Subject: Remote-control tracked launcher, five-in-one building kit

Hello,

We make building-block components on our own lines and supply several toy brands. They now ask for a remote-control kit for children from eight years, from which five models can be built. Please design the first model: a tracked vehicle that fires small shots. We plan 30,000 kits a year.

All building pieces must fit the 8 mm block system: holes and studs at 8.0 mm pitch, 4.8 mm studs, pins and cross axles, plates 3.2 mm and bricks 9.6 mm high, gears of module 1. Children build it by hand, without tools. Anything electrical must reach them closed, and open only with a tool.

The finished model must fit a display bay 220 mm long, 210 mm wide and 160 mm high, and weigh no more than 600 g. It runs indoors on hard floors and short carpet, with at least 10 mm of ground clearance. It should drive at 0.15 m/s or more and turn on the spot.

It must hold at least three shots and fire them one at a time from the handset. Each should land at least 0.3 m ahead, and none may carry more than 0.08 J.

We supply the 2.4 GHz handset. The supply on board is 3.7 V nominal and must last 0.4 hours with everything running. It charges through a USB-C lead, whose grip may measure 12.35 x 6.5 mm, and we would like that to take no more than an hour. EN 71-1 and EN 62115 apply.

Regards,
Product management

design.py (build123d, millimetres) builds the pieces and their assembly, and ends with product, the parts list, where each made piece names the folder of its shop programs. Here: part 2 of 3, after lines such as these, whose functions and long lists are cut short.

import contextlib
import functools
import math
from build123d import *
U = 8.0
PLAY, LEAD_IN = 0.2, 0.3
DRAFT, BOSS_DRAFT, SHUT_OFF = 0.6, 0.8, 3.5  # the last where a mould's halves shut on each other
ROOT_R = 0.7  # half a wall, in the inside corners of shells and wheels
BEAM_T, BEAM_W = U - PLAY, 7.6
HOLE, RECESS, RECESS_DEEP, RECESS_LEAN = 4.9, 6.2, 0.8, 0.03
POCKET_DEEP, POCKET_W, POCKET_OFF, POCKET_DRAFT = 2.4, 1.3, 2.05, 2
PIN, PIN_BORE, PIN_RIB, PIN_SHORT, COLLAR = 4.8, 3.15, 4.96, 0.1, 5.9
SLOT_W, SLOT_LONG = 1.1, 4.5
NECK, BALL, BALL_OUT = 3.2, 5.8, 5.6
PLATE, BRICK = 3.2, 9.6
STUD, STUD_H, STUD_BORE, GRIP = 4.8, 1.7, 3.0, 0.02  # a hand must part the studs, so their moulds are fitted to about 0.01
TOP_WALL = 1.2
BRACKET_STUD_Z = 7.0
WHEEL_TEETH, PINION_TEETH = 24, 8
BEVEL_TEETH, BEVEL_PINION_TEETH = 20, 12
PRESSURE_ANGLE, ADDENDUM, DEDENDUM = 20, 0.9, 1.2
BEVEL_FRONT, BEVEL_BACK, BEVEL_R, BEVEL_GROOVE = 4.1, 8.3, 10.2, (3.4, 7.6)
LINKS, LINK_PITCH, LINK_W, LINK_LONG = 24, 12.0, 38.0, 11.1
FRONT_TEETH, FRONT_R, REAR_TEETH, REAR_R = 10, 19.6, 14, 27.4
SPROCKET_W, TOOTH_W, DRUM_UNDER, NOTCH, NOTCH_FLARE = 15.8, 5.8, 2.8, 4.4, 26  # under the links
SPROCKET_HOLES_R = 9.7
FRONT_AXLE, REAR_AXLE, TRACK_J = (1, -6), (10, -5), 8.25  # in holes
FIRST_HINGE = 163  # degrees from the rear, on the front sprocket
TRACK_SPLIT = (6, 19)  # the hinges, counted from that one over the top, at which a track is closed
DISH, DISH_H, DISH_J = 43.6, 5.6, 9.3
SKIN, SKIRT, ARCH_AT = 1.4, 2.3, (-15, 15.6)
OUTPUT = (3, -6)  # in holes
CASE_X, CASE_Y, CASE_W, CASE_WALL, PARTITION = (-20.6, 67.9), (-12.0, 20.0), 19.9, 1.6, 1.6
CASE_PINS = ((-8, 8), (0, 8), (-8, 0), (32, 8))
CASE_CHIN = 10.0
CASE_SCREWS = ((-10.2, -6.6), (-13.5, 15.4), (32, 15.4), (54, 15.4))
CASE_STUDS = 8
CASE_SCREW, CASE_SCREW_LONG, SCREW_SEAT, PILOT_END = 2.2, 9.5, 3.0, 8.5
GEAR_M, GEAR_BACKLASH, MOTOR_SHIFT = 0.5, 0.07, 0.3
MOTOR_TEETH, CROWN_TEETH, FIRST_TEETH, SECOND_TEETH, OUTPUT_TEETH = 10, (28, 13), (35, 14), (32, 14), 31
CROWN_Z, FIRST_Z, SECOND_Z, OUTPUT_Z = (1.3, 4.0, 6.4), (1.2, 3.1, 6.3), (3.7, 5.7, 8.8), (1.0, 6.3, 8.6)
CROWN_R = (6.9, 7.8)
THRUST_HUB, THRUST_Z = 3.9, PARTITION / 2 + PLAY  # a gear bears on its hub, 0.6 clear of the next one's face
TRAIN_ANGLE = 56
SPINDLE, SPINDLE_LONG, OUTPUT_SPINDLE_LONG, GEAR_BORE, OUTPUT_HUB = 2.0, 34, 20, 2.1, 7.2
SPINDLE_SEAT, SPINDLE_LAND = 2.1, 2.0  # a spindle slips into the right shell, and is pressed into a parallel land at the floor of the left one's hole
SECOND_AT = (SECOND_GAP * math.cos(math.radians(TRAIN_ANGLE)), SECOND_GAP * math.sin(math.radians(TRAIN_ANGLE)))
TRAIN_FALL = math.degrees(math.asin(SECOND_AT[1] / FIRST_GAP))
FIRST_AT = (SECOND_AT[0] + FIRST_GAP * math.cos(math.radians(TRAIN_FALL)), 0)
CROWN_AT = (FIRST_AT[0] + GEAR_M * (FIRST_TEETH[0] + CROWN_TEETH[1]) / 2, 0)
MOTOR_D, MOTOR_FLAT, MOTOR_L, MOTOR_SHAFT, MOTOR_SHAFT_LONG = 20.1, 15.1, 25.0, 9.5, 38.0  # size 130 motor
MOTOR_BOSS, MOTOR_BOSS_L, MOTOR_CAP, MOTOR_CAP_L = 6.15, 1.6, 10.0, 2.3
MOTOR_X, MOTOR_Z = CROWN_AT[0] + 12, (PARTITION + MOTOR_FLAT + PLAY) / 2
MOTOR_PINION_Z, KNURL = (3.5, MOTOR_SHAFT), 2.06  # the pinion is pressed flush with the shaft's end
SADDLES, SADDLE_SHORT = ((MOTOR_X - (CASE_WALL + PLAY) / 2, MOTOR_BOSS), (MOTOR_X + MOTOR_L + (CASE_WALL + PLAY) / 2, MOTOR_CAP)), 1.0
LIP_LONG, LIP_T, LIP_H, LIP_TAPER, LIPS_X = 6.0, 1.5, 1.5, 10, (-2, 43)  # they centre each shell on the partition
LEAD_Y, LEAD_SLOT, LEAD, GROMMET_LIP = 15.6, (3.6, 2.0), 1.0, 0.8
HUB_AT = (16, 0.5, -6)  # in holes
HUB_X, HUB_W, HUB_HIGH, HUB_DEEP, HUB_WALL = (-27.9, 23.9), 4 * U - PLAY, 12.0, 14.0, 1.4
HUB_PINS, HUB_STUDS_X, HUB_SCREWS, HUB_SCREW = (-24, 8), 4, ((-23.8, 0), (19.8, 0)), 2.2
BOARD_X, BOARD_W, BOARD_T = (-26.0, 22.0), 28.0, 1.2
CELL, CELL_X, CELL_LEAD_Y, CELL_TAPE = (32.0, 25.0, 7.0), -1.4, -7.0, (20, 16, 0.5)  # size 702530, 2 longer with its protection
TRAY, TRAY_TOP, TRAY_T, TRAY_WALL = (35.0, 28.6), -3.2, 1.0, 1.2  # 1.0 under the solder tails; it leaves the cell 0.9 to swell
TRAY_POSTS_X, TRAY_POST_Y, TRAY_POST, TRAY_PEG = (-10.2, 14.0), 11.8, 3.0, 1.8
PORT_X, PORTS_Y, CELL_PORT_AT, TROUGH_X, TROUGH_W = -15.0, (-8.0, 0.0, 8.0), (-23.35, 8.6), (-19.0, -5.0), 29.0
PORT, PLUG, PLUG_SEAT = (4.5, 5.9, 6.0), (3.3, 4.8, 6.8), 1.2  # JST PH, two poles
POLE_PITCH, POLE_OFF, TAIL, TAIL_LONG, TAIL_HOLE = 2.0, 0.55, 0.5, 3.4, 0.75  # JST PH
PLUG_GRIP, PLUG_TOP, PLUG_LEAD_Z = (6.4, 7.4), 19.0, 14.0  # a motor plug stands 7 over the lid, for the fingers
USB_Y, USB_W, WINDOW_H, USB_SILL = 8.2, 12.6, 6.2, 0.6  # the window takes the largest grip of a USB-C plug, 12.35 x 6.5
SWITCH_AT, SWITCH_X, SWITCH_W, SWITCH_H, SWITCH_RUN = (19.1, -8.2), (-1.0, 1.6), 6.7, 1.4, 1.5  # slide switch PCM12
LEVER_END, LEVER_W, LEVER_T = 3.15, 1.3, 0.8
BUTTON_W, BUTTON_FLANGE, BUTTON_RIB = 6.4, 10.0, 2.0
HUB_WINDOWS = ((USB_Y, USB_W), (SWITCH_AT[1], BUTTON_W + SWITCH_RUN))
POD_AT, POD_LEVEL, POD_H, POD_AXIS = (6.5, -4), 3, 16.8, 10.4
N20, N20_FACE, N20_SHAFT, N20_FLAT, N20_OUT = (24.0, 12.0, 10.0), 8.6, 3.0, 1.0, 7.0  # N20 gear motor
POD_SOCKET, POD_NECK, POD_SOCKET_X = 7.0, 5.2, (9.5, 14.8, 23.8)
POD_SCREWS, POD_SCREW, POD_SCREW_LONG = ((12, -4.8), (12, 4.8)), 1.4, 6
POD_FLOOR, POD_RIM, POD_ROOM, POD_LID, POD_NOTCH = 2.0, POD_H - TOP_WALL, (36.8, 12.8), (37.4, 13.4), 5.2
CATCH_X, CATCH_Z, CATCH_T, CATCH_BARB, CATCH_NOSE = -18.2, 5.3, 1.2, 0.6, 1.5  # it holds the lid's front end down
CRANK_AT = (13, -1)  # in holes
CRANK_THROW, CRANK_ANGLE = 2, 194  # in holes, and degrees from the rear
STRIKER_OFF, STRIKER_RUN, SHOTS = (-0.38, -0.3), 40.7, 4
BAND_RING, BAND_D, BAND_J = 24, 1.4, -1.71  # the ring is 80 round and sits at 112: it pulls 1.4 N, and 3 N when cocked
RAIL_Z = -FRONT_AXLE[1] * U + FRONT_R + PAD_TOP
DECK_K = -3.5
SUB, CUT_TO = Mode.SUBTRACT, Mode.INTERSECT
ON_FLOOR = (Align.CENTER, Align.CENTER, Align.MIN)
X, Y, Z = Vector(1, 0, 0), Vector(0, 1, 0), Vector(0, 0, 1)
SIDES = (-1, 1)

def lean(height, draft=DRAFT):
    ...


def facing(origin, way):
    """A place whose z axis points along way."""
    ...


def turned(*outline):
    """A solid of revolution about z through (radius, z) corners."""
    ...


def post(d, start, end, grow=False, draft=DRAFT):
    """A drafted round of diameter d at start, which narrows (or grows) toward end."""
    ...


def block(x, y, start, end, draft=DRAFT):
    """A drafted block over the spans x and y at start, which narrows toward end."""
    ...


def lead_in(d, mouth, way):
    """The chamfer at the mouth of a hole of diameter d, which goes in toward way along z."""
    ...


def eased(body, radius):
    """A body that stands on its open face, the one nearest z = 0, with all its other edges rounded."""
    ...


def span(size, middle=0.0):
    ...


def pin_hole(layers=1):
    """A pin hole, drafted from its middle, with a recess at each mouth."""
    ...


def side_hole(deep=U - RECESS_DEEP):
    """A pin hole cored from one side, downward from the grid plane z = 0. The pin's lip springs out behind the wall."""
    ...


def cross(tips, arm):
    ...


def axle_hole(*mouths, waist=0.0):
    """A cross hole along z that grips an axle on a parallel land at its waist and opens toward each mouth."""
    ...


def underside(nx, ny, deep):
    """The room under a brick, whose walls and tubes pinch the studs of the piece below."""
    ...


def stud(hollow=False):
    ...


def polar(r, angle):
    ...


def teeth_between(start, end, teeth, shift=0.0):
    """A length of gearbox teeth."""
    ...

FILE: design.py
def sprocket(teeth, r):
    """A notch for a hinge bar lies on +x."""
    drum = r - DRUM_UNDER
    with BuildSketch() as notch:
        with BuildLine():
            seat = CenterArc((0, 0), NOTCH / 2, 90 + NOTCH_FLARE, 180 - 2 * NOTCH_FLARE)
            flanks = [PolarLine(seat @ end, NOTCH, angle) for end, angle in ((0, NOTCH_FLARE), (1, -NOTCH_FLARE))]
            Line(flanks[0] @ 1, flanks[1] @ 1)
        make_face()
    with BuildPart() as wheel:
        with BuildSketch():
            Circle(r + 0.3)
            with PolarLocations(r, teeth):
                add(notch.sketch, mode=SUB)
        extrude(amount=TOOTH_W / 2, both=True, taper=DRAFT)
        for s in SIDES:
            add(post(2 * drum, 0, s * SPROCKET_W / 2, draft=POCKET_DRAFT))
            with PolarLocations(drum + 1.1, teeth, 180 / teeth), Locations(facing((0, 0, s * TOOTH_W / 2), -s * Z)):
                add(block(span(SKIN), span(STUD - 0.6), 0, (TOOTH_W - SKIN) / 2, POCKET_DRAFT), mode=SUB)
            add(post(2 * (drum - SKIN), s * SPROCKET_W / 2, s * SKIN / 2, draft=POCKET_DRAFT / 2), mode=SUB)
            add(post(BEAM_W + PLAY, 0, s * SPROCKET_W / 2))
            with PolarLocations(SPROCKET_HOLES_R, 6, 30):
                add(post(BEAM_W + PLAY, 0, s * SPROCKET_W / 2))
        webs = [face for face in wheel.faces().filter_by(Plane.XY) if face.inner_wires() and abs(face.center().Z) < SKIN]
        fillet([edge for web in webs for edge in web.edges()], ROOT_R)
        with PolarLocations(SPROCKET_HOLES_R, 6, 30):
            add(pin_hole(2), mode=SUB)
        add(axle_hole(-U, U), mode=SUB)
    return wheel.part


def make_front_sprocket():
    return sprocket(FRONT_TEETH, FRONT_R)


def make_rear_sprocket():
    return sprocket(REAR_TEETH, REAR_R)


def dome(drop=0.0):
    """All that lies under the wheel dish's skin lowered by drop."""
    rim, top = DISH / 2 - drop, DISH_H - drop
    with BuildPart() as body:
        with BuildSketch(Plane.XZ):
            with BuildLine():
                SagittaArc((U + PLAY, top), (rim, TOP_WALL + 0.3 - drop), 0.5)
                Polyline((rim, TOP_WALL + 0.3 - drop), (rim, 0), (0, 0), (0, top), (U + PLAY, top))
            make_face()
        revolve(axis=Axis.Z)
    return body.part


def make_wheel_dish():
    with BuildPart() as dish:
        add(dome())
        add(dome(TOP_WALL), mode=SUB)
        add(post(BEAM_W, DISH_H - TOP_WALL / 2, 0))
        add(axle_hole(DISH_H, waist=0.0), mode=SUB)
        with Locations((0, 0, DISH_H)), GridLocations(U, U, 2, 2):
            add(stud())
    return dish.part


# ---------------------------------------------------------------- drive module


def case_outline(inset, top_inset):
    """The drive module seen from the side, with its lower front corner cut off."""
    front, rear, bottom, top = CASE_X[0] + inset, CASE_X[1] - inset, CASE_Y[0] + inset, CASE_Y[1] - top_inset
    chin = CASE_CHIN - inset * (2 - math.sqrt(2))
    return (front, top), (front, bottom + chin), (front + chin, bottom), (rear, bottom), (rear, top)


def case_body(inset=0.0):
    """One half of the drive module, outward along z. Its top stays square, for the studs."""
    seam, face = PARTITION / 2, CASE_W - inset
    with BuildPart() as body:
        for z, less in ((seam, inset), (face, inset + lean(face - seam))):
            with BuildSketch(Plane.XY.offset(z)):
                Polygon(*case_outline(less, less if inset else 0), align=None)
        loft(ruled=True)
    return body.part


def case_bores(seat):
    """The holes that are cored from the outer face: pin holes, and wells that reach down to seat for the screws."""
    with BuildPart() as bores:
        with Locations([(x, y, CASE_W + PLAY / 2) for x, y in CASE_PINS]):
            add(side_hole())
        with Locations(CASE_SCREWS):
            add(post(2 * CASE_SCREW + PLAY, seat, CASE_W + PLAY / 2, grow=True))
    return bores.part


def saddles(root, tip):
    """The walls that hold a motor's two bosses and end short of its axis; their taper leads it in."""
    with BuildPart() as walls:
        for x, boss in SADDLES:
            add(block(span(CASE_WALL, x), span(boss + 2 * CASE_WALL), root, tip, POCKET_DRAFT))
            with Locations(facing((x, 0, MOTOR_Z), X)):
                Cylinder(boss / 2 + 0.05, 2 * CASE_WALL, mode=SUB)
    return walls.part


def drive_shell(seat, screw_hole, spindle_hole):
    seam, floor = PARTITION / 2, CASE_W - CASE_WALL
    spindles = ((CROWN_AT, CROWN_Z[2]), (FIRST_AT, FIRST_Z[2]), (SECOND_AT, SECOND_Z[2]))
    with BuildPart() as inside:
        with Locations(CASE_PINS):
            add(post(U + 2 * PLAY, CASE_W + PLAY / 2 - U + RECESS_DEEP + PLAY / 2, floor + 1, grow=True))
        with Locations(CASE_SCREWS):
            add(post(2 * CASE_SCREW + 2.6, seam, floor + 1, grow=True))
        add(post(OUTPUT_HUB + 3, OUTPUT_Z[2] + 2 * PLAY, floor + 1, grow=True, draft=BOSS_DRAFT))
        for at, end in spindles:
            with Locations(at):
                add(post(2 * SPINDLE + PLAY, end + PLAY, floor + 1, grow=True))
                add(lead_in(SPINDLE + PLAY, end + PLAY, 1), mode=SUB)
        add(saddles(floor, MOTOR_Z + SADDLE_SHORT))
        with Locations([(MOTOR_X + MOTOR_L / 2 + s * U, 0) for s in SIDES]):
            add(block(span(TOP_WALL), span(MOTOR_FLAT), floor + 1, MOTOR_Z + MOTOR_FLAT / 2 + 0.05))
        add(case_body(CASE_WALL / 2), mode=CUT_TO)
    with BuildPart() as shell:
        add(case_body())
        add(eased(case_body(CASE_WALL), CASE_WALL / 2), mode=SUB)
        add(inside.part)
        add([case_bores(seat), post(OUTPUT_HUB + PLAY, CASE_W, OUTPUT_Z[2], grow=True, draft=BOSS_DRAFT), lead_in(OUTPUT_HUB + 2 * PLAY, OUTPUT_Z[2] + 2 * PLAY, 1)], mode=SUB)
        with Locations(CASE_SCREWS):
            add(post(screw_hole, seat, 0, grow=True), mode=SUB)
        with Locations([at for at, end in spindles]):
            add(spindle_hole, mode=SUB)
        with Locations((CASE_X[1], LEAD_Y, seam)):
            Box(2 * CASE_WALL + 1, *LEAD_SLOT, align=ON_FLOOR, mode=SUB)
        with Locations([facing(((n - 0.5) * U, CASE_Y[1], row * U), Y) for n in range(CASE_STUDS) for row in (1, 2)]):
            add(stud())
    return shell.part


def make_left_drive_shell():
    r, end = (SPINDLE - GRIP) / 2, SPINDLE_LONG / 2
    land = end - SPINDLE_LAND
    return drive_shell(PILOT_END, 0.75 * CASE_SCREW, turned((0, end), (r, end), (r, land), (r + lean(land, BOSS_DRAFT), 0), (0, 0)))


def make_right_drive_shell():
    with BuildPart() as shell:
        add(mirror(drive_shell(SCREW_SEAT, CASE_SCREW + PLAY, post(SPINDLE_SEAT, SPINDLE_LONG / 2 + LEAD_IN, 0, grow=True)), Plane.XY, mode=Mode.PRIVATE))
    return shell.part


def make_partition():
    """Both faces carry lips for a shell and the inner halves of a motor's saddles."""
    inset, axes = CASE_WALL + (PLAY + LIP_T) / 2, ((0, 0), SECOND_AT, FIRST_AT, CROWN_AT)
    lips = [Location((x, y)) for x in LIPS_X for y in (CASE_Y[0] + inset, CASE_Y[1] - inset)] + [Location((CASE_X[0] + inset, U / 2), 90), Location((CASE_X[1] - inset, -U / 2), 90)]
    with BuildPart() as wall:
        with BuildSketch():
            Polygon(*case_outline(0, 0), align=None)
            with Locations(axes):
                Circle(GEAR_BORE / 2, mode=SUB)
            with Locations(CASE_SCREWS):
                Circle((CASE_SCREW + PLAY) / 2, mode=SUB)
        extrude(amount=PARTITION / 2)
        with Locations(axes):
            add(lead_in(GEAR_BORE, PARTITION / 2, -1), mode=SUB)
        with Locations(lips):
            add(block(span(LIP_LONG), span(LIP_T), PARTITION / 2, PARTITION / 2 + LIP_H, LIP_TAPER))
        add(saddles(PARTITION / 2, MOTOR_Z - SADDLE_SHORT))
        mirror(about=Plane.XY)
    return wall.part


def make_motor_pinion():
    with BuildPart() as gear:
        add(teeth_between(*MOTOR_PINION_Z, MOTOR_TEETH, MOTOR_SHIFT))
        Cylinder(SPINDLE / 2 - GRIP, 2 * MOTOR_SHAFT, mode=SUB)
    return gear.part


def make_crown_gear():
    """Rack teeth stand round its face, for the motor's pinion; its own pinion points to the partition, on which its hub takes the thrust."""
    line = MOTOR_Z - GEAR_M * (MOTOR_TEETH / 2 + MOTOR_SHIFT)
    root, tip = line - 1.1 * GEAR_M, line + 0.8 * GEAR_M
    half = [math.pi * GEAR_M / 4 - GEAR_BACKLASH - (z - line) * math.tan(math.radians(PRESSURE_ANGLE + 4)) for z in (root, tip)]
    with BuildPart() as tooth:
        with BuildSketch(Plane.YZ.offset(CROWN_R[0])):
            Polygon((-half[0], root), (half[0], root), (half[1], tip), (-half[1], tip), align=None)
        extrude(amount=CROWN_R[1] - CROWN_R[0] - 0.05)
    with BuildPart() as gear:
        add([teeth_between(*CROWN_Z[:2], CROWN_TEETH[1]), post(THRUST_HUB, CROWN_Z[0], THRUST_Z - PLAY / 2)])
        add(turned((0, CROWN_Z[1]), (CROWN_R[1], CROWN_Z[1]), (CROWN_R[1], root), (SPINDLE, root), (SPINDLE, CROWN_Z[2]), (0, CROWN_Z[2])))
        with PolarLocations(0, CROWN_TEETH[0]):
            add(tooth.part)
        Cylinder(GEAR_BORE / 2, 2 * CASE_W, mode=SUB)
    return gear.part


def compound_gear(teeth, z):
    """A wheel with a pinion on its outer face; its hub reaches in to the partition."""
    with BuildPart() as gear:
        add([teeth_between(z[0], z[1], teeth[0]), teeth_between(z[1], z[2], teeth[1])])
        add(post(THRUST_HUB, z[0], THRUST_Z))
        Cylinder(GEAR_BORE / 2, 2 * CASE_W, mode=SUB)
    return gear.part


def make_first_gear():
    return compound_gear(FIRST_TEETH, FIRST_Z)


def make_second_gear():
    return compound_gear(SECOND_TEETH, SECOND_Z)


def make_output_gear():
    with BuildPart() as gear:
        add(teeth_between(*OUTPUT_Z[1:], OUTPUT_TEETH))
        add([post(2 * SPINDLE + PLAY, OUTPUT_Z[1], OUTPUT_Z[0]), post(OUTPUT_HUB, CASE_W - PLAY / 2, OUTPUT_Z[2], grow=True)])
        chamfer(gear.faces().sort_by(Axis.Z)[-1].edges(), LEAD_IN)
        add([axle_hole(CASE_W, waist=1.5 * U), post(GEAR_BORE, OUTPUT_SPINDLE_LONG / 2 + 0.5, 0, grow=True)], mode=SUB)
    return gear.part


def make_track_motor():
    with BuildPart() as motor:
        with BuildSketch():
            Circle(MOTOR_D / 2)
            Rectangle(2 * MOTOR_D, MOTOR_FLAT, mode=CUT_TO)
        extrude(amount=-MOTOR_L)
        Cylinder(MOTOR_BOSS / 2, MOTOR_BOSS_L, align=ON_FLOOR)
        with Locations((0, 0, -MOTOR_L - MOTOR_CAP_L)):
            Cylinder(MOTOR_CAP / 2, MOTOR_CAP_L, align=ON_FLOOR)
        Cylinder(SPINDLE / 2 + 0.03, 2 * MOTOR_SHAFT_LONG, mode=SUB)
    return motor.part


def rod(d, start, end):
    with BuildPart() as part:
        with Locations((0, 0, start)):
            Cylinder(d / 2, end - start, align=ON_FLOOR)
        chamfer(part.edges().filter_by(GeomType.CIRCLE), 0.2)
    return part.part


def make_track_motor_shaft():
    """Knurled under the pinion."""
    with BuildPart() as shaft:
        add(rod(SPINDLE, MOTOR_SHAFT - MOTOR_SHAFT_LONG, MOTOR_SHAFT))
        with BuildSketch(Plane.XY.offset(MOTOR_PINION_Z[0])):
            RegularPolygon(KNURL / 2, 12)
        extrude(amount=MOTOR_PINION_Z[1] - MOTOR_PINION_Z[0] - LEAD_IN)
    return shaft.part


def make_grommet():
    """Its neck fills a lead's slot and its lips hold it in the wall; its groove pinches both cores to 0.85."""
    wide, high = LEAD_SLOT
    with BuildPart() as grommet:
        Box(CASE_WALL + PLAY, wide, high, align=ON_FLOOR)
        with Locations([(s * (CASE_WALL + PLAY + GROMMET_LIP) / 2, 0) for s in SIDES]):
            Box(GROMMET_LIP, wide + GROMMET_LIP, high + GROMMET_LIP / 2, align=ON_FLOOR)
        Box(U, 2 * LEAD, 0.85 * LEAD, align=ON_FLOOR, mode=SUB)
    return grommet.part


def make_gear_spindle():
    return rod(SPINDLE, 0, SPINDLE_LONG)


def make_output_spindle():
    return rod(SPINDLE, 0, OUTPUT_SPINDLE_LONG)


def tapping_screw(d, long):
    head, high = 1.9 * d, 0.83 * d
    with BuildPart() as screw:
        add(turned((0, -long), (0.1 * d, -long), (d / 2, 0.8 * d - long), (d / 2, 0), (head / 2, 0), (head / 2, 0.55 * high), (head / 3, high), (0, high)))
        extrude(Plane.XY.offset(high) * cross(d, d / 4), amount=-high / 2, mode=SUB)
    return screw.part


def make_module_screw():
    return tapping_screw(CASE_SCREW, CASE_SCREW_LONG)


def make_pod_screw():
    return tapping_screw(POD_SCREW, POD_SCREW_LONG)


# ---------------------------------------------------------------- power module


def hub_body(way, inset=0.0):
    return block((HUB_X[0] + inset, HUB_X[1] - inset), span(HUB_W - 2 * inset), 0, HUB_HIGH - inset if way > 0 else inset - HUB_DEEP)


def hub_pin_places():
    return [facing((x, s * 2 * U, U), s * Y) for x in HUB_PINS for s in SIDES]


def hub_windows():
    """Notches in the lid's rear rim: one for the USB-C plug, one for the button."""
    return [block(span(3 * HUB_WALL, HUB_X[1]), span(w, y), 0, WINDOW_H) for y, w in HUB_WINDOWS]


def hub_trough():
    """Room for the plugs' grips, down to the tops of their ports."""
    with BuildPart() as trough:
        add(block(TROUGH_X, span(TROUGH_W), HUB_HIGH, BOARD_T + PORT[2]))
        fillet(trough.edges() - trough.edges().group_by(Axis.Z)[-1], ROOT_R)
    return trough.part


def make_hub_lid():
    roof, deep = HUB_HIGH - HUB_WALL, U - RECESS_DEEP - PLAY / 2
    with BuildPart() as bosses:
        with BuildSketch(Plane.XZ):
            with Locations([(x, 1.5 * U) for x in HUB_PINS]):
                SlotCenterToCenter(U, BEAM_W, rotation=90)
        extrude(amount=2 * U, both=True)
        add(block(span(8 * U), span(4 * U - 2 * deep + 2 * lean(HUB_HIGH)), 0, HUB_HIGH), mode=SUB)
        with Locations(HUB_SCREWS):
            add(post(2 * HUB_SCREW + PLAY, BOARD_T, HUB_HIGH, grow=True))
        for (x, y), end in zip(HUB_SCREWS, HUB_X):
            add(block(sorted((x, end)), span(2 * HUB_SCREW - 0.6, y), HUB_HIGH, BOARD_T + PLAY))
        add(hub_body(1, HUB_WALL / 2), mode=CUT_TO)
    with BuildPart() as room:
        add(hub_body(1, HUB_WALL))
        add(block((TROUGH_X[0] - HUB_WALL, TROUGH_X[1] + HUB_WALL), span(HUB_W), HUB_HIGH, BOARD_T + PORT[2] - HUB_WALL), mode=SUB)
    with BuildPart() as lid:
        add(hub_body(1))
        add(eased(room.part, ROOT_R), mode=SUB)
        add(bosses.part)
        add(hub_trough(), mode=SUB)
        for s in SIDES:
            add(block(span(COLLAR, HUB_PINS[0]), span(2.4, s * (2 * U - deep - 1.2)), 0, roof + PLAY), mode=SUB)
        with Locations(hub_pin_places()):
            add(side_hole(), mode=SUB)
        with Locations(HUB_SCREWS):
            add(post(0.75 * HUB_SCREW, roof - 1, BOARD_T, grow=True), mode=SUB)
        add(hub_windows(), mode=SUB)
        with Locations([(PORT_X, y, BOARD_T) for y in PORTS_Y]):
            Box(PORT[0] + 1, PORT[1] + 0.7, PORT[2], align=ON_FLOOR, mode=SUB)
        with Locations((HUB_STUDS_X, 0, HUB_HIGH)), GridLocations(U, U, 2, 4):
            add(stud())
    return lid.part


def hub_wells():
    with BuildPart() as wells:
        with Locations(HUB_SCREWS):
            add(post(2 * HUB_SCREW + PLAY, -SCREW_SEAT, -HUB_DEEP - PLAY, grow=True))
    return wells.part


def make_hub_tub():
    with BuildPart() as tub:
        add(hub_body(-1))
        add(eased(hub_body(-1, HUB_WALL), ROOT_R), mode=SUB)
        with Locations(HUB_SCREWS):
            add(post(2 * HUB_SCREW + 2.4, 0, HUB_WALL - HUB_DEEP - PLAY, grow=True))
            add(post(HUB_SCREW + PLAY, -SCREW_SEAT, 0, grow=True), mode=SUB)
        add([hub_wells(), block(span(3 * HUB_WALL, HUB_X[1]), span(USB_W, USB_Y), 0, -USB_SILL)], mode=SUB)
    return tub.part


def make_cell_tray():
    """It walls the cell off from the board and centres the tub. Its rim stands on the tub's floor, its posts under the board, and two pegs locate it."""
    rim, roof = HUB_WALL - HUB_DEEP + PLAY / 2, TRAY_TOP - TRAY_T
    with BuildPart() as tray:
        add(block(span(TRAY[0], CELL_X), span(TRAY[1]), TRAY_TOP, rim))
        chamfer(tray.edges().group_by(Axis.Z)[0], LEAD_IN)
        add(block(span(TRAY[0] - 2 * TRAY_WALL + PLAY, CELL_X), span(TRAY[1] - 2 * TRAY_WALL + PLAY), rim, roof), mode=SUB)
        add(block(span(U / 2, CELL_X - TRAY[0] / 2), span(5 * LEAD, CELL_LEAD_Y), rim, roof - 2 * LEAD), mode=SUB)
        with Locations([(x, s * TRAY_POST_Y) for x in TRAY_POSTS_X for s in SIDES]):
            add(post(TRAY_POST, TRAY_TOP, 0))
        with Locations([(x, -TRAY_POST_Y) for x in TRAY_POSTS_X]):
            Cylinder(TRAY_PEG / 2, BOARD_T, align=ON_FLOOR)
        chamfer(tray.edges().group_by(Axis.Z)[-1], LEAD_IN)
    return tray.part


def button_fork():
    """The slot that takes the switch's lever, with 0.2 to spare on each side."""
    with BuildPart() as fork:
        with Locations((-HUB_WALL - PLAY - TOP_WALL, 0)):
            Box(TOP_WALL + 0.5, LEVER_W + 2 * PLAY, BOARD_T + SWITCH_H + PLAY, align=(Align.MIN, Align.CENTER, Align.MIN))
    return fork.part


def make_button():
    """A clear slide that the lamps shine through. Its flanges straddle the lid's wall, which takes the thumb; a slack fork moves the switch's lever."""
    outside, inside, foot, top = PLAY / 2, -HUB_WALL - PLAY, BOARD_T + PLAY, WINDOW_H + TOP_WALL
    front = (((outside, outside + TOP_WALL), BUTTON_FLANGE, top), ((outside + PLAY, outside + 2 * TOP_WALL), BUTTON_RIB, top))
    with BuildPart() as button:
        for x, wide, high in front:
            add([block(x, span(wide), foot, high), block(x, span(wide), foot, PLAY / 2)])
        add(block((inside - TOP_WALL, inside), span(BUTTON_FLANGE), foot, top))
        add([block((inside - PLAY, outside + PLAY), span(BUTTON_W), foot, WINDOW_H - PLAY), block((inside, outside + PLAY), span(BUTTON_W), foot, PLAY / 2)])
        add(button_fork(), mode=SUB)
    return button.part


def make_slide_switch():
    with BuildPart() as switch:
        with Locations((sum(SWITCH_X) / 2, 0)):
            Box(SWITCH_X[1] - SWITCH_X[0], SWITCH_W, SWITCH_H, align=ON_FLOOR)
        with Locations((SWITCH_X[1], 0, SWITCH_H / 2)):
            Box(2 * SWITCH_X[1] + PLAY, LEVER_W + SWITCH_RUN + PLAY / 2, LEVER_T + PLAY / 2, mode=SUB)
    return switch.part


def make_slide_switch_lever():
    with BuildPart() as lever:
        with Locations((LEVER_END / 2, 0, SWITCH_H / 2)):
            Box(LEVER_END, LEVER_W, LEVER_T)
    return lever.part


def poles(count, x=0.0, y=0.0):
    """The places of the pins of a JST PH port whose middle is at x, y."""
    return [(x - POLE_OFF, y + (n - (count - 1) / 2) * POLE_PITCH) for n in range(count)]


def make_board():
    with BuildPart() as board:
        with BuildSketch():
            with Locations((sum(BOARD_X) / 2, 0)):
                RectangleRounded(BOARD_X[1] - BOARD_X[0], BOARD_W, 1)
            with Locations(HUB_SCREWS):
                Circle((HUB_SCREW + PLAY) / 2, mode=SUB)
            with Locations([(x, -TRAY_POST_Y) for x in TRAY_POSTS_X]):
                Circle((TRAY_PEG + PLAY) / 2, mode=SUB)
            with Locations(sum((poles(2, PORT_X, y) for y in PORTS_Y), poles(3, *CELL_PORT_AT))):
                Circle(TAIL_HOLE / 2, mode=SUB)
        extrude(amount=BOARD_T)
    return board.part


def make_cell():
    with BuildPart() as cell:
        Box(*CELL, align=ON_FLOOR)
        fillet(cell.edges().filter_by(Axis.X), 2)
    return cell.part


def make_cell_tape():
    with BuildPart() as tape:
        Box(*CELL_TAPE, align=ON_FLOOR)
    return tape.part


def port(count):
    more = (count - 2) * POLE_PITCH
    with BuildPart() as header:
        Box(PORT[0], PORT[1] + more, PORT[2], align=ON_FLOOR)
        with Locations((0, 0, PLUG_SEAT)):
            Box(PLUG[0], PLUG[1] + more, PLUG[2], align=ON_FLOOR, mode=SUB)
            with Locations((PORT[0] / 2, 0)):
                Box(2 * SLOT_W, SLOT_W, PLUG[2], align=ON_FLOOR, mode=SUB)
        with Locations([(x, y, -TAIL_LONG) for x, y in poles(count)]):
            Box(TAIL, TAIL, TAIL_LONG, align=ON_FLOOR)
    return header.part


def make_motor_port():
    return port(2)


def make_cell_port():
    return port(3)


def plug(count):
    more, collar = (count - 2) * POLE_PITCH, PORT[2] - PLUG_SEAT + PLAY
    with BuildPart() as body:
        Box(PLUG[0], PLUG[1] + more, PLUG[2], align=ON_FLOOR)
        with Locations((PLUG[0] / 2, 0)):
            Box(SLOT_W, SLOT_W - PLAY, PLUG[2], align=ON_FLOOR)
        with Locations((0, 0, collar)):
            Box(PORT[0], PORT[1] + more - PLAY / 2, PLUG[2] - collar, align=ON_FLOOR)
    return body.part


def make_motor_plug():
    """The moulded grip also relieves the lead, which leaves it rearward."""
    collar, top = PORT[2] - PLUG_SEAT + PLAY, PLUG_TOP - BOARD_T - PLUG_SEAT
    with BuildPart() as body:
        with BuildSketch(Plane.XY.offset(collar)):
            RectangleRounded(*PLUG_GRIP, 1)
        extrude(amount=top - collar)
        with BuildSketch(Plane.XY.offset(top)):
            RectangleRounded(PLUG_GRIP[0] + TOP_WALL, PLUG_GRIP[1], 1)
        extrude(amount=-TOP_WALL)
        add(plug(2))
    return body.part


def make_cell_plug():
    return plug(3)


# ---------------------------------------------------------------- launcher motor pod


def pod_slot(less=0.0):
    """The slot in the rear wall through which the socket drops in, above its axis."""
    return block(span(U / 2, 2.5 * U - 1), span(POD_SOCKET + 2 * PLAY + 2 * lean(POD_H - POD_AXIS) - less), POD_H, POD_AXIS)


def pod_bore():
    with BuildPart() as bore:
        with Locations(facing((2.5 * U - 1, 0, POD_AXIS), X)):
            Cylinder(POD_SOCKET / 2 + PLAY, U / 2)
    return bore.part


def pod_lead_window():
    with BuildPart() as window:
        with Locations((0, U - 1, POD_FLOOR + TOP_WALL)):
            Box(LEAD_SLOT[0], 2, LEAD_SLOT[1], align=ON_FLOOR)
    return window.part


def pod_catch_window():
    with BuildPart() as window:
        with Locations((1 - 2.5 * U, 0, POD_FLOOR + TOP_WALL)):
            Box(2, POD_NOTCH + 2 * PLAY, CATCH_Z + PLAY / 2 - POD_FLOOR - TOP_WALL, align=ON_FLOOR)
    return window.part


def make_pod_housing():
    """A brick with a deep well, in which the motor lies on two saddles and against a rib from each screw boss; the lid sinks into its rim."""
    floor, back = POD_FLOOR + TOP_WALL, N20_FACE - N20[0]
    with BuildPart() as pod:
        add(block(span(5 * U - PLAY), span(2 * U - PLAY), 0, POD_H))
        add([underside(5, 2, POD_FLOOR), block(span(POD_ROOM[0]), span(POD_ROOM[1]), POD_RIM, floor)], mode=SUB)
        add(block(span(POD_LID[0] + PLAY), span(POD_LID[1] + PLAY), POD_H, POD_RIM), mode=SUB)
        for x, y in POD_SCREWS:
            inner = math.copysign(POD_NECK / 2 + PLAY, y)
            add(block(span(U / 2, x), sorted((inner, math.copysign(U - 1, y))), floor, POD_RIM))
            add(block((N20_FACE, x), sorted((inner, inner + math.copysign(TOP_WALL, y))), floor, POD_AXIS + 2))
        for x, y in ((N20_FACE - 3, span(U)), (back + 4, (-U + 1, -1.5))):
            add(block(span(TOP_WALL, x), y, floor, POD_AXIS - N20[2] / 2 - 0.05))
        add(block((1 - 2.5 * U, back - 0.05), span(TOP_WALL, -U / 2), floor, POD_AXIS - 1.5))
        add([pod_slot(), pod_bore(), pod_lead_window(), pod_catch_window(), block(span(U / 2, -2.5 * U), span(POD_NOTCH), POD_H, POD_RIM - TOP_WALL)], mode=SUB)
        with Locations([(x, y, POD_RIM - POD_SCREW_LONG) for x, y in POD_SCREWS]):
            Cylinder(0.4 * POD_SCREW, POD_SCREW_LONG, align=ON_FLOOR, mode=SUB)
    return pod.part


def make_pod_lid():
    """A catch holds its front end and two screws its rear one, where a tongue closes the socket's slot."""
    foot = CATCH_Z - CATCH_NOSE
    with BuildPart() as tongue:
        add(pod_slot(PLAY))
        add(block((POD_ROOM[0] / 2, 2.5 * U - 1.5 * PLAY), span(2 * U), POD_H, POD_AXIS + 2.6), mode=CUT_TO)
        add(pod_bore(), mode=SUB)
    with BuildPart() as catch:
        with BuildSketch(Plane.XZ):
            Polygon((CATCH_X, POD_RIM), (CATCH_X, CATCH_Z), (CATCH_X - CATCH_BARB, CATCH_Z), (CATCH_X - CATCH_BARB, CATCH_Z - LEAD_IN), (CATCH_X, foot), (CATCH_X + U, foot), (CATCH_X + U, POD_RIM), align=None)
        extrude(amount=U, both=True)
        add(block((-3 * U, CATCH_X + CATCH_T), span(POD_NOTCH), POD_RIM, foot), mode=CUT_TO)
    with BuildPart() as lid:
        add([block(span(POD_LID[0]), span(POD_LID[1]), POD_H, POD_RIM), tongue.part, catch.part])
        with Locations([(x, y, POD_RIM) for x, y in POD_SCREWS]):
            Cylinder((POD_SCREW + PLAY) / 2, TOP_WALL, align=ON_FLOOR, mode=SUB)
        with Locations((0, 0, POD_H)), GridLocations(U, U, 5, 2):
            add(stud())
    return lid.part


def d_shaft(d, flat, start, end):
    with BuildPart() as shaft:
        with BuildSketch(Plane.XY.offset(start)):
            Circle(d / 2)
            with Locations((flat, 0)):
                Rectangle(d, d, align=(Align.MIN, Align.CENTER), mode=SUB)
        extrude(amount=end - start)
    return shaft.part


def make_pod_socket():
    start, step, end = (x - N20_FACE for x in POD_SOCKET_X)
    with BuildPart() as socket:
        add([post(POD_NECK, step, start), post(POD_SOCKET, step, end)])
        add([d_shaft(N20_SHAFT - 2 * GRIP, N20_FLAT, 0, end - BEAM_T), axle_hole(end, waist=end - BEAM_T)], mode=SUB)
    return socket.part


def make_launcher_motor():
    with BuildPart() as motor:
        with BuildSketch():
            Rectangle(*N20[1:])
        extrude(amount=-9)
        with BuildSketch():
            Circle(N20[1] / 2)
            Rectangle(2 * N20[1], N20[2], mode=CUT_TO)
        extrude(amount=-N20[0])
        Cylinder(2, 0.7, align=ON_FLOOR)
        with Locations((0, 0, -N20[0])):
            Cylinder(2.5, 2.4)
        Cylinder(N20_SHAFT / 2 + 0.03, 2 * U, mode=SUB)
    return motor.part


def make_launcher_motor_shaft():
    with BuildPart() as shaft:
        add([rod(N20_SHAFT, PLAY - U, 0.8), d_shaft(N20_SHAFT, N20_FLAT, 0, N20_OUT)])
    return shaft.part


def make_band():
    """Stretched from the ball pin's neck at the origin to the striker's pin."""
    reach = 6 * U + STRIKER_OFF[0]
    small, large = (NECK + BAND_D) / 2, (PIN + BAND_D) / 2
    turn = math.pi / 2 + math.asin((large - small) / reach)
    a, b = polar(small, turn), Vector(reach, 0) + Vector(polar(large, turn))
    with BuildPart() as band:
        with BuildLine() as loop:
            Line(a, b)
            ThreePointArc(b, (reach + large, 0), (b.X, -b.Y))
            Line((b.X, -b.Y), (a[0], -a[1]))
            ThreePointArc((a[0], -a[1]), (-small, 0), a)
        with BuildSketch(Plane(loop.line @ 0, z_dir=loop.line % 0)):
            Circle(BAND_D / 2)
        sweep(path=loop.line)
    return band.part


# ---------------------------------------------------------------- the building instructions

places, bodies, joins, order, benches = {}, {"chassis": []}, [], [], [[]]
HANDS = {-1: "left", 1: "right"}
TRAVEL = 200


def grid(i, j, k):
    """A point given in holes from the rail's hole under the magazine."""
    return Vector(i * U, j * U, k * U + RAIL_Z)


def hole(i, j, k, along=X, holes=-Y):
    """The place of a beam whose first hole is at i, j, k."""
    return Plane(grid(i, j, k), x_dir=along, z_dir=holes).location


def deck(i, j, level, along=X):
    """The place of a brick whose middle is at i, j, so many plates above the drive module."""
    return hole(i, j, DECK_K + level * PLATE / U, along, Z)


def turning(centre, angle, s):
    """The place of a wheel that faces side s, its first tooth at angle from the rear, upward."""
    return Plane(centre, x_dir=X.rotate(Axis.Y, -angle), z_dir=s * Y).location


def meshed(angle, teeth, mate_teeth, toward):
    """The angle of a gear that lies in direction toward from its mate, which stands at angle."""
    return toward + 180 - (180 - (toward - angle) * teeth) / mate_teeth


def on_ribs(place, other):
    """Whether a piece at place is the middle layer on a long pin, which holds it by friction alone."""
    name, number = other.rsplit("-", 1)
    return name.endswith("long pin") and abs((places[name][int(number) - 1].inverse() * place).position.Z - U / 2) < PLAY

def copy_of(name, place, body="chassis", **held):
    """Places a copy; held names, for each kind of join, the copies that it is joined to."""
    places.setdefault(name, []).append(place)
    copy = f"{name}-{len(places[name])}"
    bodies.setdefault(body, []).append(copy)
    joins.extend([copy, other, "press" if on_ribs(place, other) else kind] for kind, others in held.items() for other in others)
    return copy


def step(copies, way):
    benches[-1].append({"put": copies, **({"in_place": way} if isinstance(way, str) else {"from": list(way), "travel": TRAVEL} if way else {})})


def put(name, place, way=None, body="chassis", **held):
    """One step of the instructions: a copy comes in from way."""
    copy = copy_of(name, place, body, **held)
    step([copy], way)
    return copy


def pin_in(host, i, j, k, way, name="Black pin", body="chassis"):
    """Pushes a pin into host up to its collar at i, j, k; its free end points toward way."""
    return put(name, facing(grid(i, j, k), way), way, body, snap=[host])


@contextlib.contextmanager
def aside(name, way=None):
    """What is put in this block is built on the bench, and then comes in as one from way."""
    benches.append([])
    yield
    order.append({"group": name, "steps": benches.pop()})
    step([f"@{name}"], way)


def in_module(x, y, out=0.0):
    """A point of the drive module: x and y from its output axis, out across the robot."""
    return grid(OUTPUT[0], 0, OUTPUT[1]) + Vector(x, out, y)


OUTPUT_ANGLE = meshed(FIRST_HINGE, WHEEL_TEETH, PINION_TEETH, 0)
SECOND_ANGLE = meshed(OUTPUT_ANGLE, OUTPUT_TEETH, SECOND_TEETH[1], TRAIN_ANGLE)
FIRST_ANGLE = meshed(SECOND_ANGLE, SECOND_TEETH[0], FIRST_TEETH[1], -TRAIN_FALL)
CROWN_ANGLE = meshed(FIRST_ANGLE, FIRST_TEETH[0], CROWN_TEETH[1], 0)
MOTOR_ANGLE = (180 + CROWN_ANGLE * CROWN_TEETH[0]) / MOTOR_TEETH
BEVEL_APEX = grid(CRANK_AT[0], POD_AT[1], CRANK_AT[1])
BEVEL_PINION_ANGLE = (180 + (180 - CRANK_ANGLE) * BEVEL_TEETH) / BEVEL_PINION_TEETH
HUB = Location(grid(*HUB_AT))
BUTTON_AT = HUB.position + Vector(HUB_X[1], SWITCH_AT[1] - SWITCH_RUN / 2, 0)  # switched on
POD = deck(*POD_AT, POD_LEVEL)


def build_drive_module():
    """Two motors, each with a four-stage train. The left shell lies open on the bench, and all else drops in from above"""
    middle, shells, outputs = turning(in_module(0, 0), 0, -1), {}, {}
    train = (("White second gear", SECOND_AT, SECOND_ANGLE), ("White crown gear", CROWN_AT, CROWN_ANGLE), ("White first gear", FIRST_AT, FIRST_ANGLE))

    def gears(s):
        for name, at, angle in train[::-s]:
            put(name, turning(in_module(*at), angle, s), Y, name.replace("White", HANDS[s]))

    def output(s):
        outputs[s] = put("Orange output gear", turning(in_module(0, 0), OUTPUT_ANGLE, s), Y, f"{HANDS[s]} output")

    def motor(s):
        with aside(f"{HANDS[s]} track motor", Y):
            face = in_module(MOTOR_X, 0, s * MOTOR_Z)
            rotor = Plane(face, x_dir=(-s * Y).rotate(Axis.X, -s * MOTOR_ANGLE), z_dir=-X).location
            shaft = copy_of("Track motor shaft", rotor, f"{HANDS[s]} rotor")
            step([copy_of("Track motor", Plane(face, x_dir=Z, z_dir=-X).location), shaft], None)
            put("White motor pinion", rotor, -X, f"{HANDS[s]} rotor", press=[shaft])
        put("Black grommet", facing(in_module(CASE_X[1] - CASE_WALL / 2, LEAD_Y, s * PARTITION / 2), s * Y), Y)

    with aside("drive module"):
        shells[-1] = put("Grey left drive shell", middle)
        for name, at, angle in train:
            put("Gear spindle", facing(in_module(*at, SPINDLE_LONG / 2), -Y), Y, press=[shells[-1]])
        output(-1)
        put("Output spindle", facing(in_module(0, 0, OUTPUT_SPINDLE_LONG / 2), -Y), Y)
        motor(-1)
        gears(-1)
        put("Grey partition", middle, Y)
        gears(1)
        output(1)
        motor(1)
        shells[1] = put("Grey right drive shell", middle, Y)
        for at in CASE_SCREWS:
            put("Module screw", facing(in_module(*at, SCREW_SEAT), Y), Y)
    return shells, outputs


def build_deck(shells):
    """Plates and bricks on the drive module's studs, out to the bumper; returns what the launcher and pod stand on."""
    fore = {s: put("Grey plate 2x10", deck(2, 1.5 * s, 0), Z, press=[shells[s]]) for s in SIDES}
    aft = {s: put("Grey plate 2x3", deck(8.5, 1.5 * s, 0), Z, press=[shells[s]]) for s in SIDES}
    with aside("bumper", -Z):
        bracket = put("Blue nose bracket", deck(-2, 0, -3, -Y), press=fore.values())
        face, top_row = -3 + PLAY / 2 / U, DECK_K - (BRICK - BRACKET_STUD_Z) / U
        for s in SIDES:
            put("Blue upper bumper", hole(face, 2 * s, top_row, -s * Y, -X), -X, press=[bracket])
            put("Blue lower bumper", hole(face, 2 * s, top_row - 1.5, -s * Y, -X), -X, press=[bracket])
        plate = put("Blue plate 1x3", hole(face, 0, top_row - 1, Z, -X), -X, press=[bracket])
        put("Blue tile 1x3", hole(face - PLATE / U, 0, top_row - 1, Z, -X), -X, press=[plate])
    keel = put("Blue plate 1x4", deck(-1, 0, 0), Z, press=[bracket])
    put("Grey tile 1x3", deck(-1.5, 0, 1), Z, press=[keel])
    seats = {}
    for s in SIDES:
        put("Grey nose strip", deck(-2, s, 1), Z, press=[fore[s]])
        seats[s] = [put("Grey plate 1x2", deck(-2, 2 * s, 1), Z, press=[fore[s]])]
        under = bracket
        for level in (0, 1):
            under = put("Blue plate 1x2", deck(-2, 3 * s, level), Z, press=[under])
    for i, under in ((1, [*fore.values(), keel]), (3, fore.values())):
        for level, name in ((1, "Grey plate 2x3"), (2, "Grey plate 2x3"), (3, "Grey tile 2x3")):
            under = [put(name, deck(i, 0, level, Y), Z, press=under)]
    pillar = put("Grey brick 2x4", deck(6, 0.5, 1), Z, press=[fore[1], aft[1]])
    under = [put("Grey jumper plate", deck(i, 1, 4), Z, press=[pillar]) for i in (5, 7)]
    for level in (5, 6):
        under = [put("Blue plate 1x4", deck(6.5, 1, level), Z, press=under)]
    pillar = under[0]
    put("Blue tile 1x2", deck(7.5, 1, 8), Z, press=[put("Blue plate 1x2", deck(7.5, 1, 7), Z, press=[pillar])])
    under = aft[-1]
    for level, name in ((1, "White brick 1x1"), (4, "White brick 1x1"), (7, "White tile 1x1")):
        under = put(name, deck(9.5, -1, level), Z, press=[under])
    with aside("wing", Z):
        under = put("Blue plate 1x4", deck(5, -3, -1))
        under = put("Blue plate 2x4", deck(5, -3.5, 0), Z, press=[under])
        wing = put("Blue plate 4x6", deck(6, -3.5, 1), Z, press=[under, fore[-1], aft[-1]])
    under = put("Grey plate 1x2", deck(3.5, -4.5, 2, Y), Z, press=[wing])
    under = put("Grey plate 1x1", deck(3.5, -4, 3), Z, press=[under])
    put("Grey tile 1x1", deck(3.5, -4, 4), Z, press=[under])
    jumpers = [put("Grey jumper plate", deck(POD_AT[0] + n, -4.5, 2, Y), Z, press=[wing]) for n in range(-2, 3)]
    seats[-1].append(wing)
    seats[1].append(put("Grey plate 1x2", deck(3, 2, 1), Z, press=[fore[1]]))
    for s, hand in HANDS.items():
        put(f"Blue {hand} bonnet", deck(0, 1.5 * s, 2), Z, press=seats[s])
    return pillar, jumpers


def build_launcher_drive(jumpers):
    """The motor pod under its grilles, and the fork with the small bevel gear."""
    face = POD.position + Vector(N20_FACE, 0, POD_AXIS)
    spun = Y.rotate(Axis.X, BEVEL_PINION_ANGLE)
    rotor, i, k = Plane(face, x_dir=spun, z_dir=X).location, CRANK_AT[0] - 2, CRANK_AT[1]
    with aside("launcher drive", Z):
        housing = put("Grey pod housing", POD, press=jumpers)
        put("Black grommet", POD * Location((0, U - PLAY / 2 - CASE_WALL / 2, POD_FLOOR + TOP_WALL), 90), Y, snap=[housing])
        with aside("launcher motor", Z):
            shaft = copy_of("Launcher motor shaft", rotor, "pod shaft")
            step([copy_of("Launcher motor", facing(face, X)), shaft], None)
            socket = put("Orange pod socket", rotor, X, "pod shaft", press=[shaft])
        pod = put("Grey pod lid", POD, Z, snap=[housing])
        for x, y in POD_SCREWS:
            put("Pod screw", facing(POD.position + Vector(x, y, POD_H), Z), Z)
        roof = POD_LEVEL + POD_H / PLATE
        plates = [put("Blue plate 2x4", deck(POD_AT[0] + 0.5, POD_AT[1], roof), Z, press=[pod])] * 4
        plates.insert(0, put("Blue plate 1x2", deck(POD_AT[0] - 2, POD_AT[1], roof, Y), Z, press=[pod]))
        for n, plate in enumerate(plates):
            put("Blue grille", deck(POD_AT[0] - 2 + n, POD_AT[1], roof + 1, Y), Z, press=[plate])
        axle = put("Black axle 4", hole(i - 2.5, POD_AT[1], k, spun, X), X, "pod shaft", press=[socket])
        with aside("fork", X):
            fork = put("Blue fork", hole(i, POD_AT[1], k, X, Z))
            pins = [put("Navy axle pin", facing(grid(i - 0.5, POD_AT[1] + s, k), X), -X, press=[fork]) for s in SIDES]
            put("Blue beam 3", hole(i - 1, POD_AT[1] - 1, k, Y, X), -X, snap=pins)
        put("Grey bevel 12", Plane(BEVEL_APEX, x_dir=spun, z_dir=X).location, X, "pod shaft", press=[axle])
    return fork


def build_power_module():
    """The lid lies on its back, and the button, the board, the cell in its tray and the tub drop in one after the other"""
    lid = put("White hub lid", HUB)
    put("Clear button", Location(BUTTON_AT), -Z, "button")
    with aside("board", -Z):
        board = put("Board", HUB)
        switch = HUB * Pos(*SWITCH_AT, BOARD_T)
        step([copy_of("Slide switch", switch, solder=[board]), copy_of("Slide switch lever", switch * Pos(0, -SWITCH_RUN / 2), "button")], Z)
        ports = [put("Motor port", HUB * Pos(PORT_X, y, BOARD_T), Z, solder=[board]) for y in PORTS_Y]
        underneath = HUB * Location(CELL_PORT_AT, (180, 0, 0))
        cell_port = put("Cell port", underneath, -Z, solder=[board])
    tray, tape_z = put("White cell tray", HUB, -Z), TRAY_TOP - TRAY_T - CELL_TAPE[2]
    tape = put("Cell tape", HUB * Pos(CELL_X, 0, tape_z), -Z, glue=[tray])
    put("Cell", HUB * Pos(CELL_X, 0, tape_z - CELL[2]), -Z, glue=[tape])
    put("Cell plug", underneath * Pos(0, 0, PLUG_SEAT), -Z, press=[cell_port])  # the port's own detent holds it
    put("White hub tub", HUB, -Z)
    for x, y in HUB_SCREWS:
        put("Module screw", facing(HUB.position + Vector(x, y, -SCREW_SEAT), -Z), -Z)
    return lid, ports


def build_rear(low_beam, fork):
    """The power module with its white bricks, and the left frame."""
    i, j = HUB_AT[0] + HUB_STUDS_X / U, HUB_AT[1]
    with aside("rear", Y):
        lid, ports = build_power_module()
        level = (HUB_AT[2] * U + HUB_HIGH - DECK_K * U) / PLATE
        under = put("White brick 2x4", deck(i, j, level, Y), Z, press=[lid])
        under = put("White plate 2x4", deck(i, j, level + 3, Y), Z, press=[under])
        under = put("White plate 2x4", deck(i, j, level + 4, Y), Z, press=[under])
        for n in (-1.5, 1.5):
            put("White tile 1x2", deck(i, j + n, level + 5), Z, press=[under])
        for n in (-0.5, 0.5):
            put("White jumper plate", deck(i, j + n, level + 5), Z, press=[under])
        pins = [pin_in(lid, HUB_AT[0] + x / U, -1.5, -5, -Y, "Black long pin") for x in HUB_PINS]
        joins.extend([pin, low_beam, "snap"] for pin in pins)
        with aside("left frame", -Y):
            frame = put("Blue frame", hole(17, -2, -5, Z), snap=pins)
            pin = put("Navy axle pin", facing(grid(12.5, -2, 0), -X), -X, snap=[frame])
            block = put("Blue cross block 2", hole(12, -2, -1, Z), -X, press=[pin])
            joins.append([pin_in(block, 12, -2.5, -1, -Y, "Black stub pin"), fork, "press"])
    for y, header in zip(PORTS_Y, ports):
        put("Motor plug", HUB * Pos(PORT_X, y, BOARD_T + PLUG_SEAT), Z, press=[header])  # the port's own detent holds it
    return lid, frame


def build_crank():
    """The stop axle goes in through the fork, the large bevel gear and the left frame; the crank follows from the right."""
    def on_axle(y):
        return turning(Vector(BEVEL_APEX.X, y, BEVEL_APEX.Z), CRANK_ANGLE, 1)

    bush_y = BEVEL_APEX.Y + BEVEL_FRONT - U / 2
    threaded = [put("Grey bevel 20", turning(BEVEL_APEX, CRANK_ANGLE, -1), X, "crank")]
    threaded += [put("Grey bush", on_axle(bush_y), X, "crank"), put("Grey half bush", on_axle(bush_y - 0.75 * U), X, "crank")]
    axle = put("Grey stop axle", on_axle(BEVEL_APEX.Y - 1.5 * U), -Y, "crank", press=threaded)
    i, k = (centre + throw for centre, throw in zip(CRANK_AT, polar(CRANK_THROW, math.radians(CRANK_ANGLE))))
    with aside("crank", Y):
        crank = put("Blue crank", on_axle(U), None, "crank", press=[axle])
        pin = pin_in(crank, i, 0.5, k, -Y, "Tan smooth pin", "crank")
        roller = put("Charcoal beam 1", hole(i, 0, k), -Y, "crank", snap=[pin])
    put("Grey bush", on_axle(2 * U), Y, "crank", press=[axle])
    return roller


def build_striker():
    """A side beam ties the short striker to a shoe, which slides under the roof, and to the hook that the crank's roller draws back."""
    di, dk = (off / U for off in STRIKER_OFF)
    with aside("striker", -Y):
        side = put("Blue beam 11", hole(4 + di, -1, 1 + dk), None, "striker")
        anchor = put("Tan long smooth pin", facing(grid(4 + di, -0.5, 1 + dk), -Y), Y, "striker", snap=[side])
        stub = put("Black stub pin", facing(grid(5 + di, -0.5, 1 + dk), -Y), Y, "striker", press=[side])
        striker = put("Blue beam 7", hole(-1 + di, 0, 1 + dk), Y, "striker", snap=[anchor, stub])
        pins = [pin_in(side, i + di, -0.5, 1 + dk, Y, name, "striker") for i, name in ((8, "Tan smooth pin"), (9, "Black pin"))]
        put("Charcoal beam 2", hole(8 + di, 0, 1 + dk), Y, "striker", snap=pins)
        pins = [pin_in(side, i + di, -0.5, 1 + dk, Y, body="striker") for i in (12, 14)]
        hook = put("Blue L beam 2x4", hole(12 + di, 0, 1 + dk, X, Y), Y, "striker", snap=pins)
    return dict(striker=striker, side=side, hook=hook)


def build_launcher(pillar):
    """Built in layers from the right: the black spine, the uprights, the rail with the striker, the left uprights."""
    with aside("launcher", Z):
        upright = put("Blue beam 4", hole(0, 3, 1, Z))
        longs = [pin_in(upright, 0, 2.5, k, -Y, "Navy long pin") for k in (1, 2, 3)]
        spine = put("Black beam 15", hole(-2, 2, 1), -Y, snap=longs[:1])
        put("Blue cross block 3", hole(0, 2, 2, Z), -Y, snap=longs[1:])
        post = put("Blue beam 9", hole(0, 1, 0, Z), -Y, snap=longs)
        right = {i: put(name, hole(i, 1, 0, Z), -Y, snap=[pin_in(spine, i, 1.5, 1, -Y)]) for i, name in ((-2, "Blue beam 3"), (2, "Blue beam 3"), (4, "Black beam 4"))}
        right[9] = put("Grey L beam 2x4", hole(9, 1, 2, -Z), -Y, snap=[pin_in(spine, 9, 1.5, 1, -Y)])
        longs = {(i, k): pin_in(right[i], i, 0.5, k, -Y, "Navy long pin") for i in (-2, 2) for k in (0, 2)}
        pins = [pin_in(host, i, 0.5, 0, -Y) for i, host in ((0, post), (4, right[4]), (9, right[9]))]
        with aside("rail", -Y):
            rail = put("Blue beam 15", hole(-5, 0, 0), snap=[*pins, longs[-2, 0], longs[2, 0]])
            put("Blue holed brick 1x2", deck(5.5, 1, 7), Y, snap=[pin_in(rail, i, 0.5, 0, Y) for i in (5, 6)], press=[pillar])
        for i in (-2, 2):
            put("Blue beam 1", hole(i, 0, 2), -Y, snap=[longs[i, 2]])
        put("Blue beam 4", hole(9, 0, 2), -Y, snap=[pin_in(right[9], i, 0.5, 2, -Y) for i in (9, 10)])  # the roof holds the shoe down over its whole stroke
        striker = build_striker()
        gate = put("Blue beam 3", hole(-2, -1, 0, Z), -Y, snap=[longs[-2, 0], longs[-2, 2]])
        pin_in(gate, -2, -1.5, 1, -Y, "Black ball pin")
        put("Blue end connector", hole(-1, -1, 0, Z), -Y, snap=[pin_in(rail, -1, -0.5, 0, -Y)])
        put("Black T beam", hole(2, -1, 1, -X), -Y, snap=[longs[2, 0], longs[2, 2]])
        pin = pin_in(rail, 3, -0.5, 0, -Y)
        with aside("front stop", -Y):
            stop = put("Blue beam 5", hole(3, -1, 0, Z), snap=[pin])
            put("Blue cross block 2", hole(3, 0, 2, Z), Y, snap=[pin_in(stop, 3, -0.5, 2, Y)])
    return dict(striker, spine=spine, post=post, rail=rail, stop=stop)


def build_magazine(post):
    """The shots lie on the striker; two axles hang from the head through their end holes. To reload, pull both stop pins and lift the head."""
    lowest = 1 + (STRIKER_OFF[1] + BEAM_W / 2 + BEAM_T / 2) / U
    shot = under = put("Red beam 3", hole(-1, 0, lowest, X, Z), Z, "shot")
    for n in range(1, SHOTS):
        under = put("Red beam 3", hole(-1, 0, lowest + n * BEAM_T / U, X, Z), Z, "stack", rests=[under] * (n > 1))
    blocks = []
    for k in (7, 8):
        with aside(f"head block {k - 6}", -Y):
            blocks.append(put("Blue head block", hole(0, 0, k)))
            put("Grey stop pin", hole(0, -0.5, k), -Y, press=[blocks[-1]], snap=[post])
    for i in SIDES:
        put("Grey axle 7", hole(i, 0, 1.5, X, Z), Z, press=blocks)
    put("Band", hole(-2, BAND_J, 1, Vector(6 * U + STRIKER_OFF[0], 0, STRIKER_OFF[1])), "wound")  # stretched and hooked over both pins
    return shot


def build_sill(s, shell):
    """The beams that are pinned to one side of the drive module."""
    way = s * Y
    pins = [pin_in(shell, OUTPUT[0] + x / U, 2.5 * s, OUTPUT[1] + y / U, way) for x, y in CASE_PINS]
    put("Orange L beam 3x5", hole(1, 3 * s, -5), way, snap=pins[:2])
    under_beam = put("Blue beam 13", hole(1, 3 * s, -6), way, snap=pins[2:3])
    low_beam = put("Blue beam 11", hole(7, -3, -5), way, snap=pins[3:]) if s < 0 else put("Blue beam 7", hole(6, 3, -5), way, snap=pins[3:])
    return under_beam, low_beam


def build_right_frames(spine, lid):
    """Two frames, pinned end to end, close the right side."""
    fore_pins = [pin_in(spine, i, 2.5, 1, Y) for i in (6, 8, 10)]
    aft_pins = [pin_in(lid, HUB_AT[0] + x / U, 2.5, -5, Y) for x in HUB_PINS]
    with aside("right frames", Y):
        fore = put("Blue frame", hole(6, 3, -3), snap=fore_pins)
        aft = put("Blue frame", hole(17, 3, -5, Z), X, snap=aft_pins + [pin_in(fore, 12.5, 3, k, X) for k in (-2, 0)])
    return fore, aft


def track_hinges():
    """The hinges of a track, evenly spaced round both sprockets, from the nose over the top."""
    front, rear = (grid(i, 0, k) for i, k in (FRONT_AXLE, REAR_AXLE))
    rise, flare = math.atan2((rear - front).Z, (rear - front).X), math.asin((REAR_R - FRONT_R) / (rear - front).length)
    first, top, bottom = math.radians(FIRST_HINGE), rise + math.pi / 2 + flare, rise - math.pi / 2 - flare
    run = (rear - front).length * math.cos(flare)
    pieces = ((FRONT_R * (first - top), 0, first - top), (run, 1, 0), (REAR_R * (top - bottom), 0, top - bottom), (run, -1, 0), (FRONT_R * (bottom + 2 * math.pi - first), 0, bottom + 2 * math.pi - first))

    def point(along):
        share, angle = 0, first
        for length, shift, turn in pieces:
            done = min(along / length, 1) if along > 0 else 0
            share, angle, along = share + shift * done, angle - turn * done, along - length
        return front + (rear - front) * share + Vector(math.cos(angle), 0, math.sin(angle)) * (FRONT_R + (REAR_R - FRONT_R) * share)

    pitch = LINK_PITCH
    for _ in range(4):
        along, hinges = 0, [point(0)]
        while len(hinges) < LINKS:
            for _ in range(4):
                along += pitch - (point(along) - hinges[-1]).length
            hinges.append(point(along))
        pitch += ((hinges[0] - hinges[-1]).length - pitch) / LINKS
    return hinges


HINGES = track_hinges()
REAR_ANGLE = (max(HINGES, key=lambda hinge: hinge.X) - grid(REAR_AXLE[0], 0, REAR_AXLE[1])).get_signed_angle(X, Y)


def build_track(s, *wheels):
    """Each link clips onto the pins of the next. Two halves are laid round their sprockets and clipped together, and all slides onto the axles."""
    seats = [Plane(here + s * Y * TRACK_J * U, x_dir=there - here, z_dir=(there - here).cross(Y)) for here, there in zip(HINGES, HINGES[1:] + HINGES[:1])]
    upper, lower = TRACK_SPLIT
    halves = ((seats[upper:lower], None), (seats[lower:] + seats[:upper], (seats[upper].z_dir - seats[lower].z_dir).normalized()))
    links = {}
    with aside(f"{HANDS[s]} track", s * Y):
        for (name, place, body, axle), (half, way) in zip(wheels, halves):
            with aside(f"links of the {body}", way):
                put(name, place, None, body, press=[axle])
                for seat in half[::-1]:
                    links[put("Black track link", seat.location, seat.z_dir, snap=[*links][-1:])] = seat
        joins.append([[*links][0], [*links][-1], "snap"])
        for link, seat in links.items():
            put("Orange grip pad", seat.location * Pos(LINK_PITCH / 2, -s * U), seat.z_dir, snap=[link])


def build_running_gear(s, output, under_beam, low_beam, frame):
    """Ties, axles, gears and the black track frame of one side, then its sprockets and its track."""
    way, hand = s * Y, HANDS[s]
    front, rear, driver = f"{hand} front axle", f"{hand} rear axle", f"{hand} output"

    def on(axle, j):
        return turning(grid(axle[0], j * s, axle[1]), {FRONT_AXLE: FIRST_HINGE, REAR_AXLE: REAR_ANGLE, OUTPUT: OUTPUT_ANGLE}[axle], s)

    ties = [(i, -6, under_beam) for i in (6, 7, 8, 12)] + [(i, -5, low_beam) for i in (8, 12)]
    longs = {(i, k): pin_in(host, i, 3.5 * s, k, way, "Navy long pin") for i, k, host in ties}
    put("Blue beam 2", hole(6, 4 * s, -6), way, snap=[longs[6, -6], longs[7, -6]])
    for i in (8, 12):
        pins = [pin_in(frame, i, 3.5, -3, way)] if frame else []
        put("Blue beam 4" if frame else "Blue beam 3", hole(i, 4 * s, -6, Z), way, snap=[*pins, longs[i, -6], longs[i, -5]])
    stub = put("Black axle 4", on(OUTPUT, 1.5), way, driver, press=[output])  # it runs in both beams, and so ties the outer one's nose to the inner
    put("Black gear 8", on(OUTPUT, 4), way, driver, press=[stub])
    axles = {FRONT_AXLE: put("Black axle 7", on(FRONT_AXLE, 2.5), way, front), REAR_AXLE: put("Grey axle 8", on(REAR_AXLE, 2.5), way, rear)}
    put("Black gear 24", on(FRONT_AXLE, 4), way, front, press=[axles[FRONT_AXLE]])
    put("Grey bush", on(REAR_AXLE, 4), way, rear, press=[axles[REAR_AXLE]])
    carriers = {-6: put("Black beam 13", hole(1, 5 * s, -6), way, snap=[longs[i, -6] for i in (6, 7, 8, 12)])}
    carriers[-5] = put("Black beam 9", hole(5, 5 * s, -5), way, snap=[longs[8, -5], longs[12, -5]])
    for axle, body in ((FRONT_AXLE, front), (REAR_AXLE, rear)):
        for name, j in (("Grey bush", 6), ("Grey half bush", 7)):
            put(name, on(axle, j), way, body, press=[axles[axle]])
    build_track(s, *((f"Blue {end} sprocket", on(axle, TRACK_J), f"{hand} {end} axle", axles[axle]) for end, axle in (("rear", REAR_AXLE), ("front", FRONT_AXLE))))
    dish = put("Blue wheel dish", on(REAR_AXLE, DISH_J), way, rear, press=[axles[REAR_AXLE]])
    put("Black round tile", on(REAR_AXLE, DISH_J + DISH_H / U), way, rear, press=[dish])
    return carriers
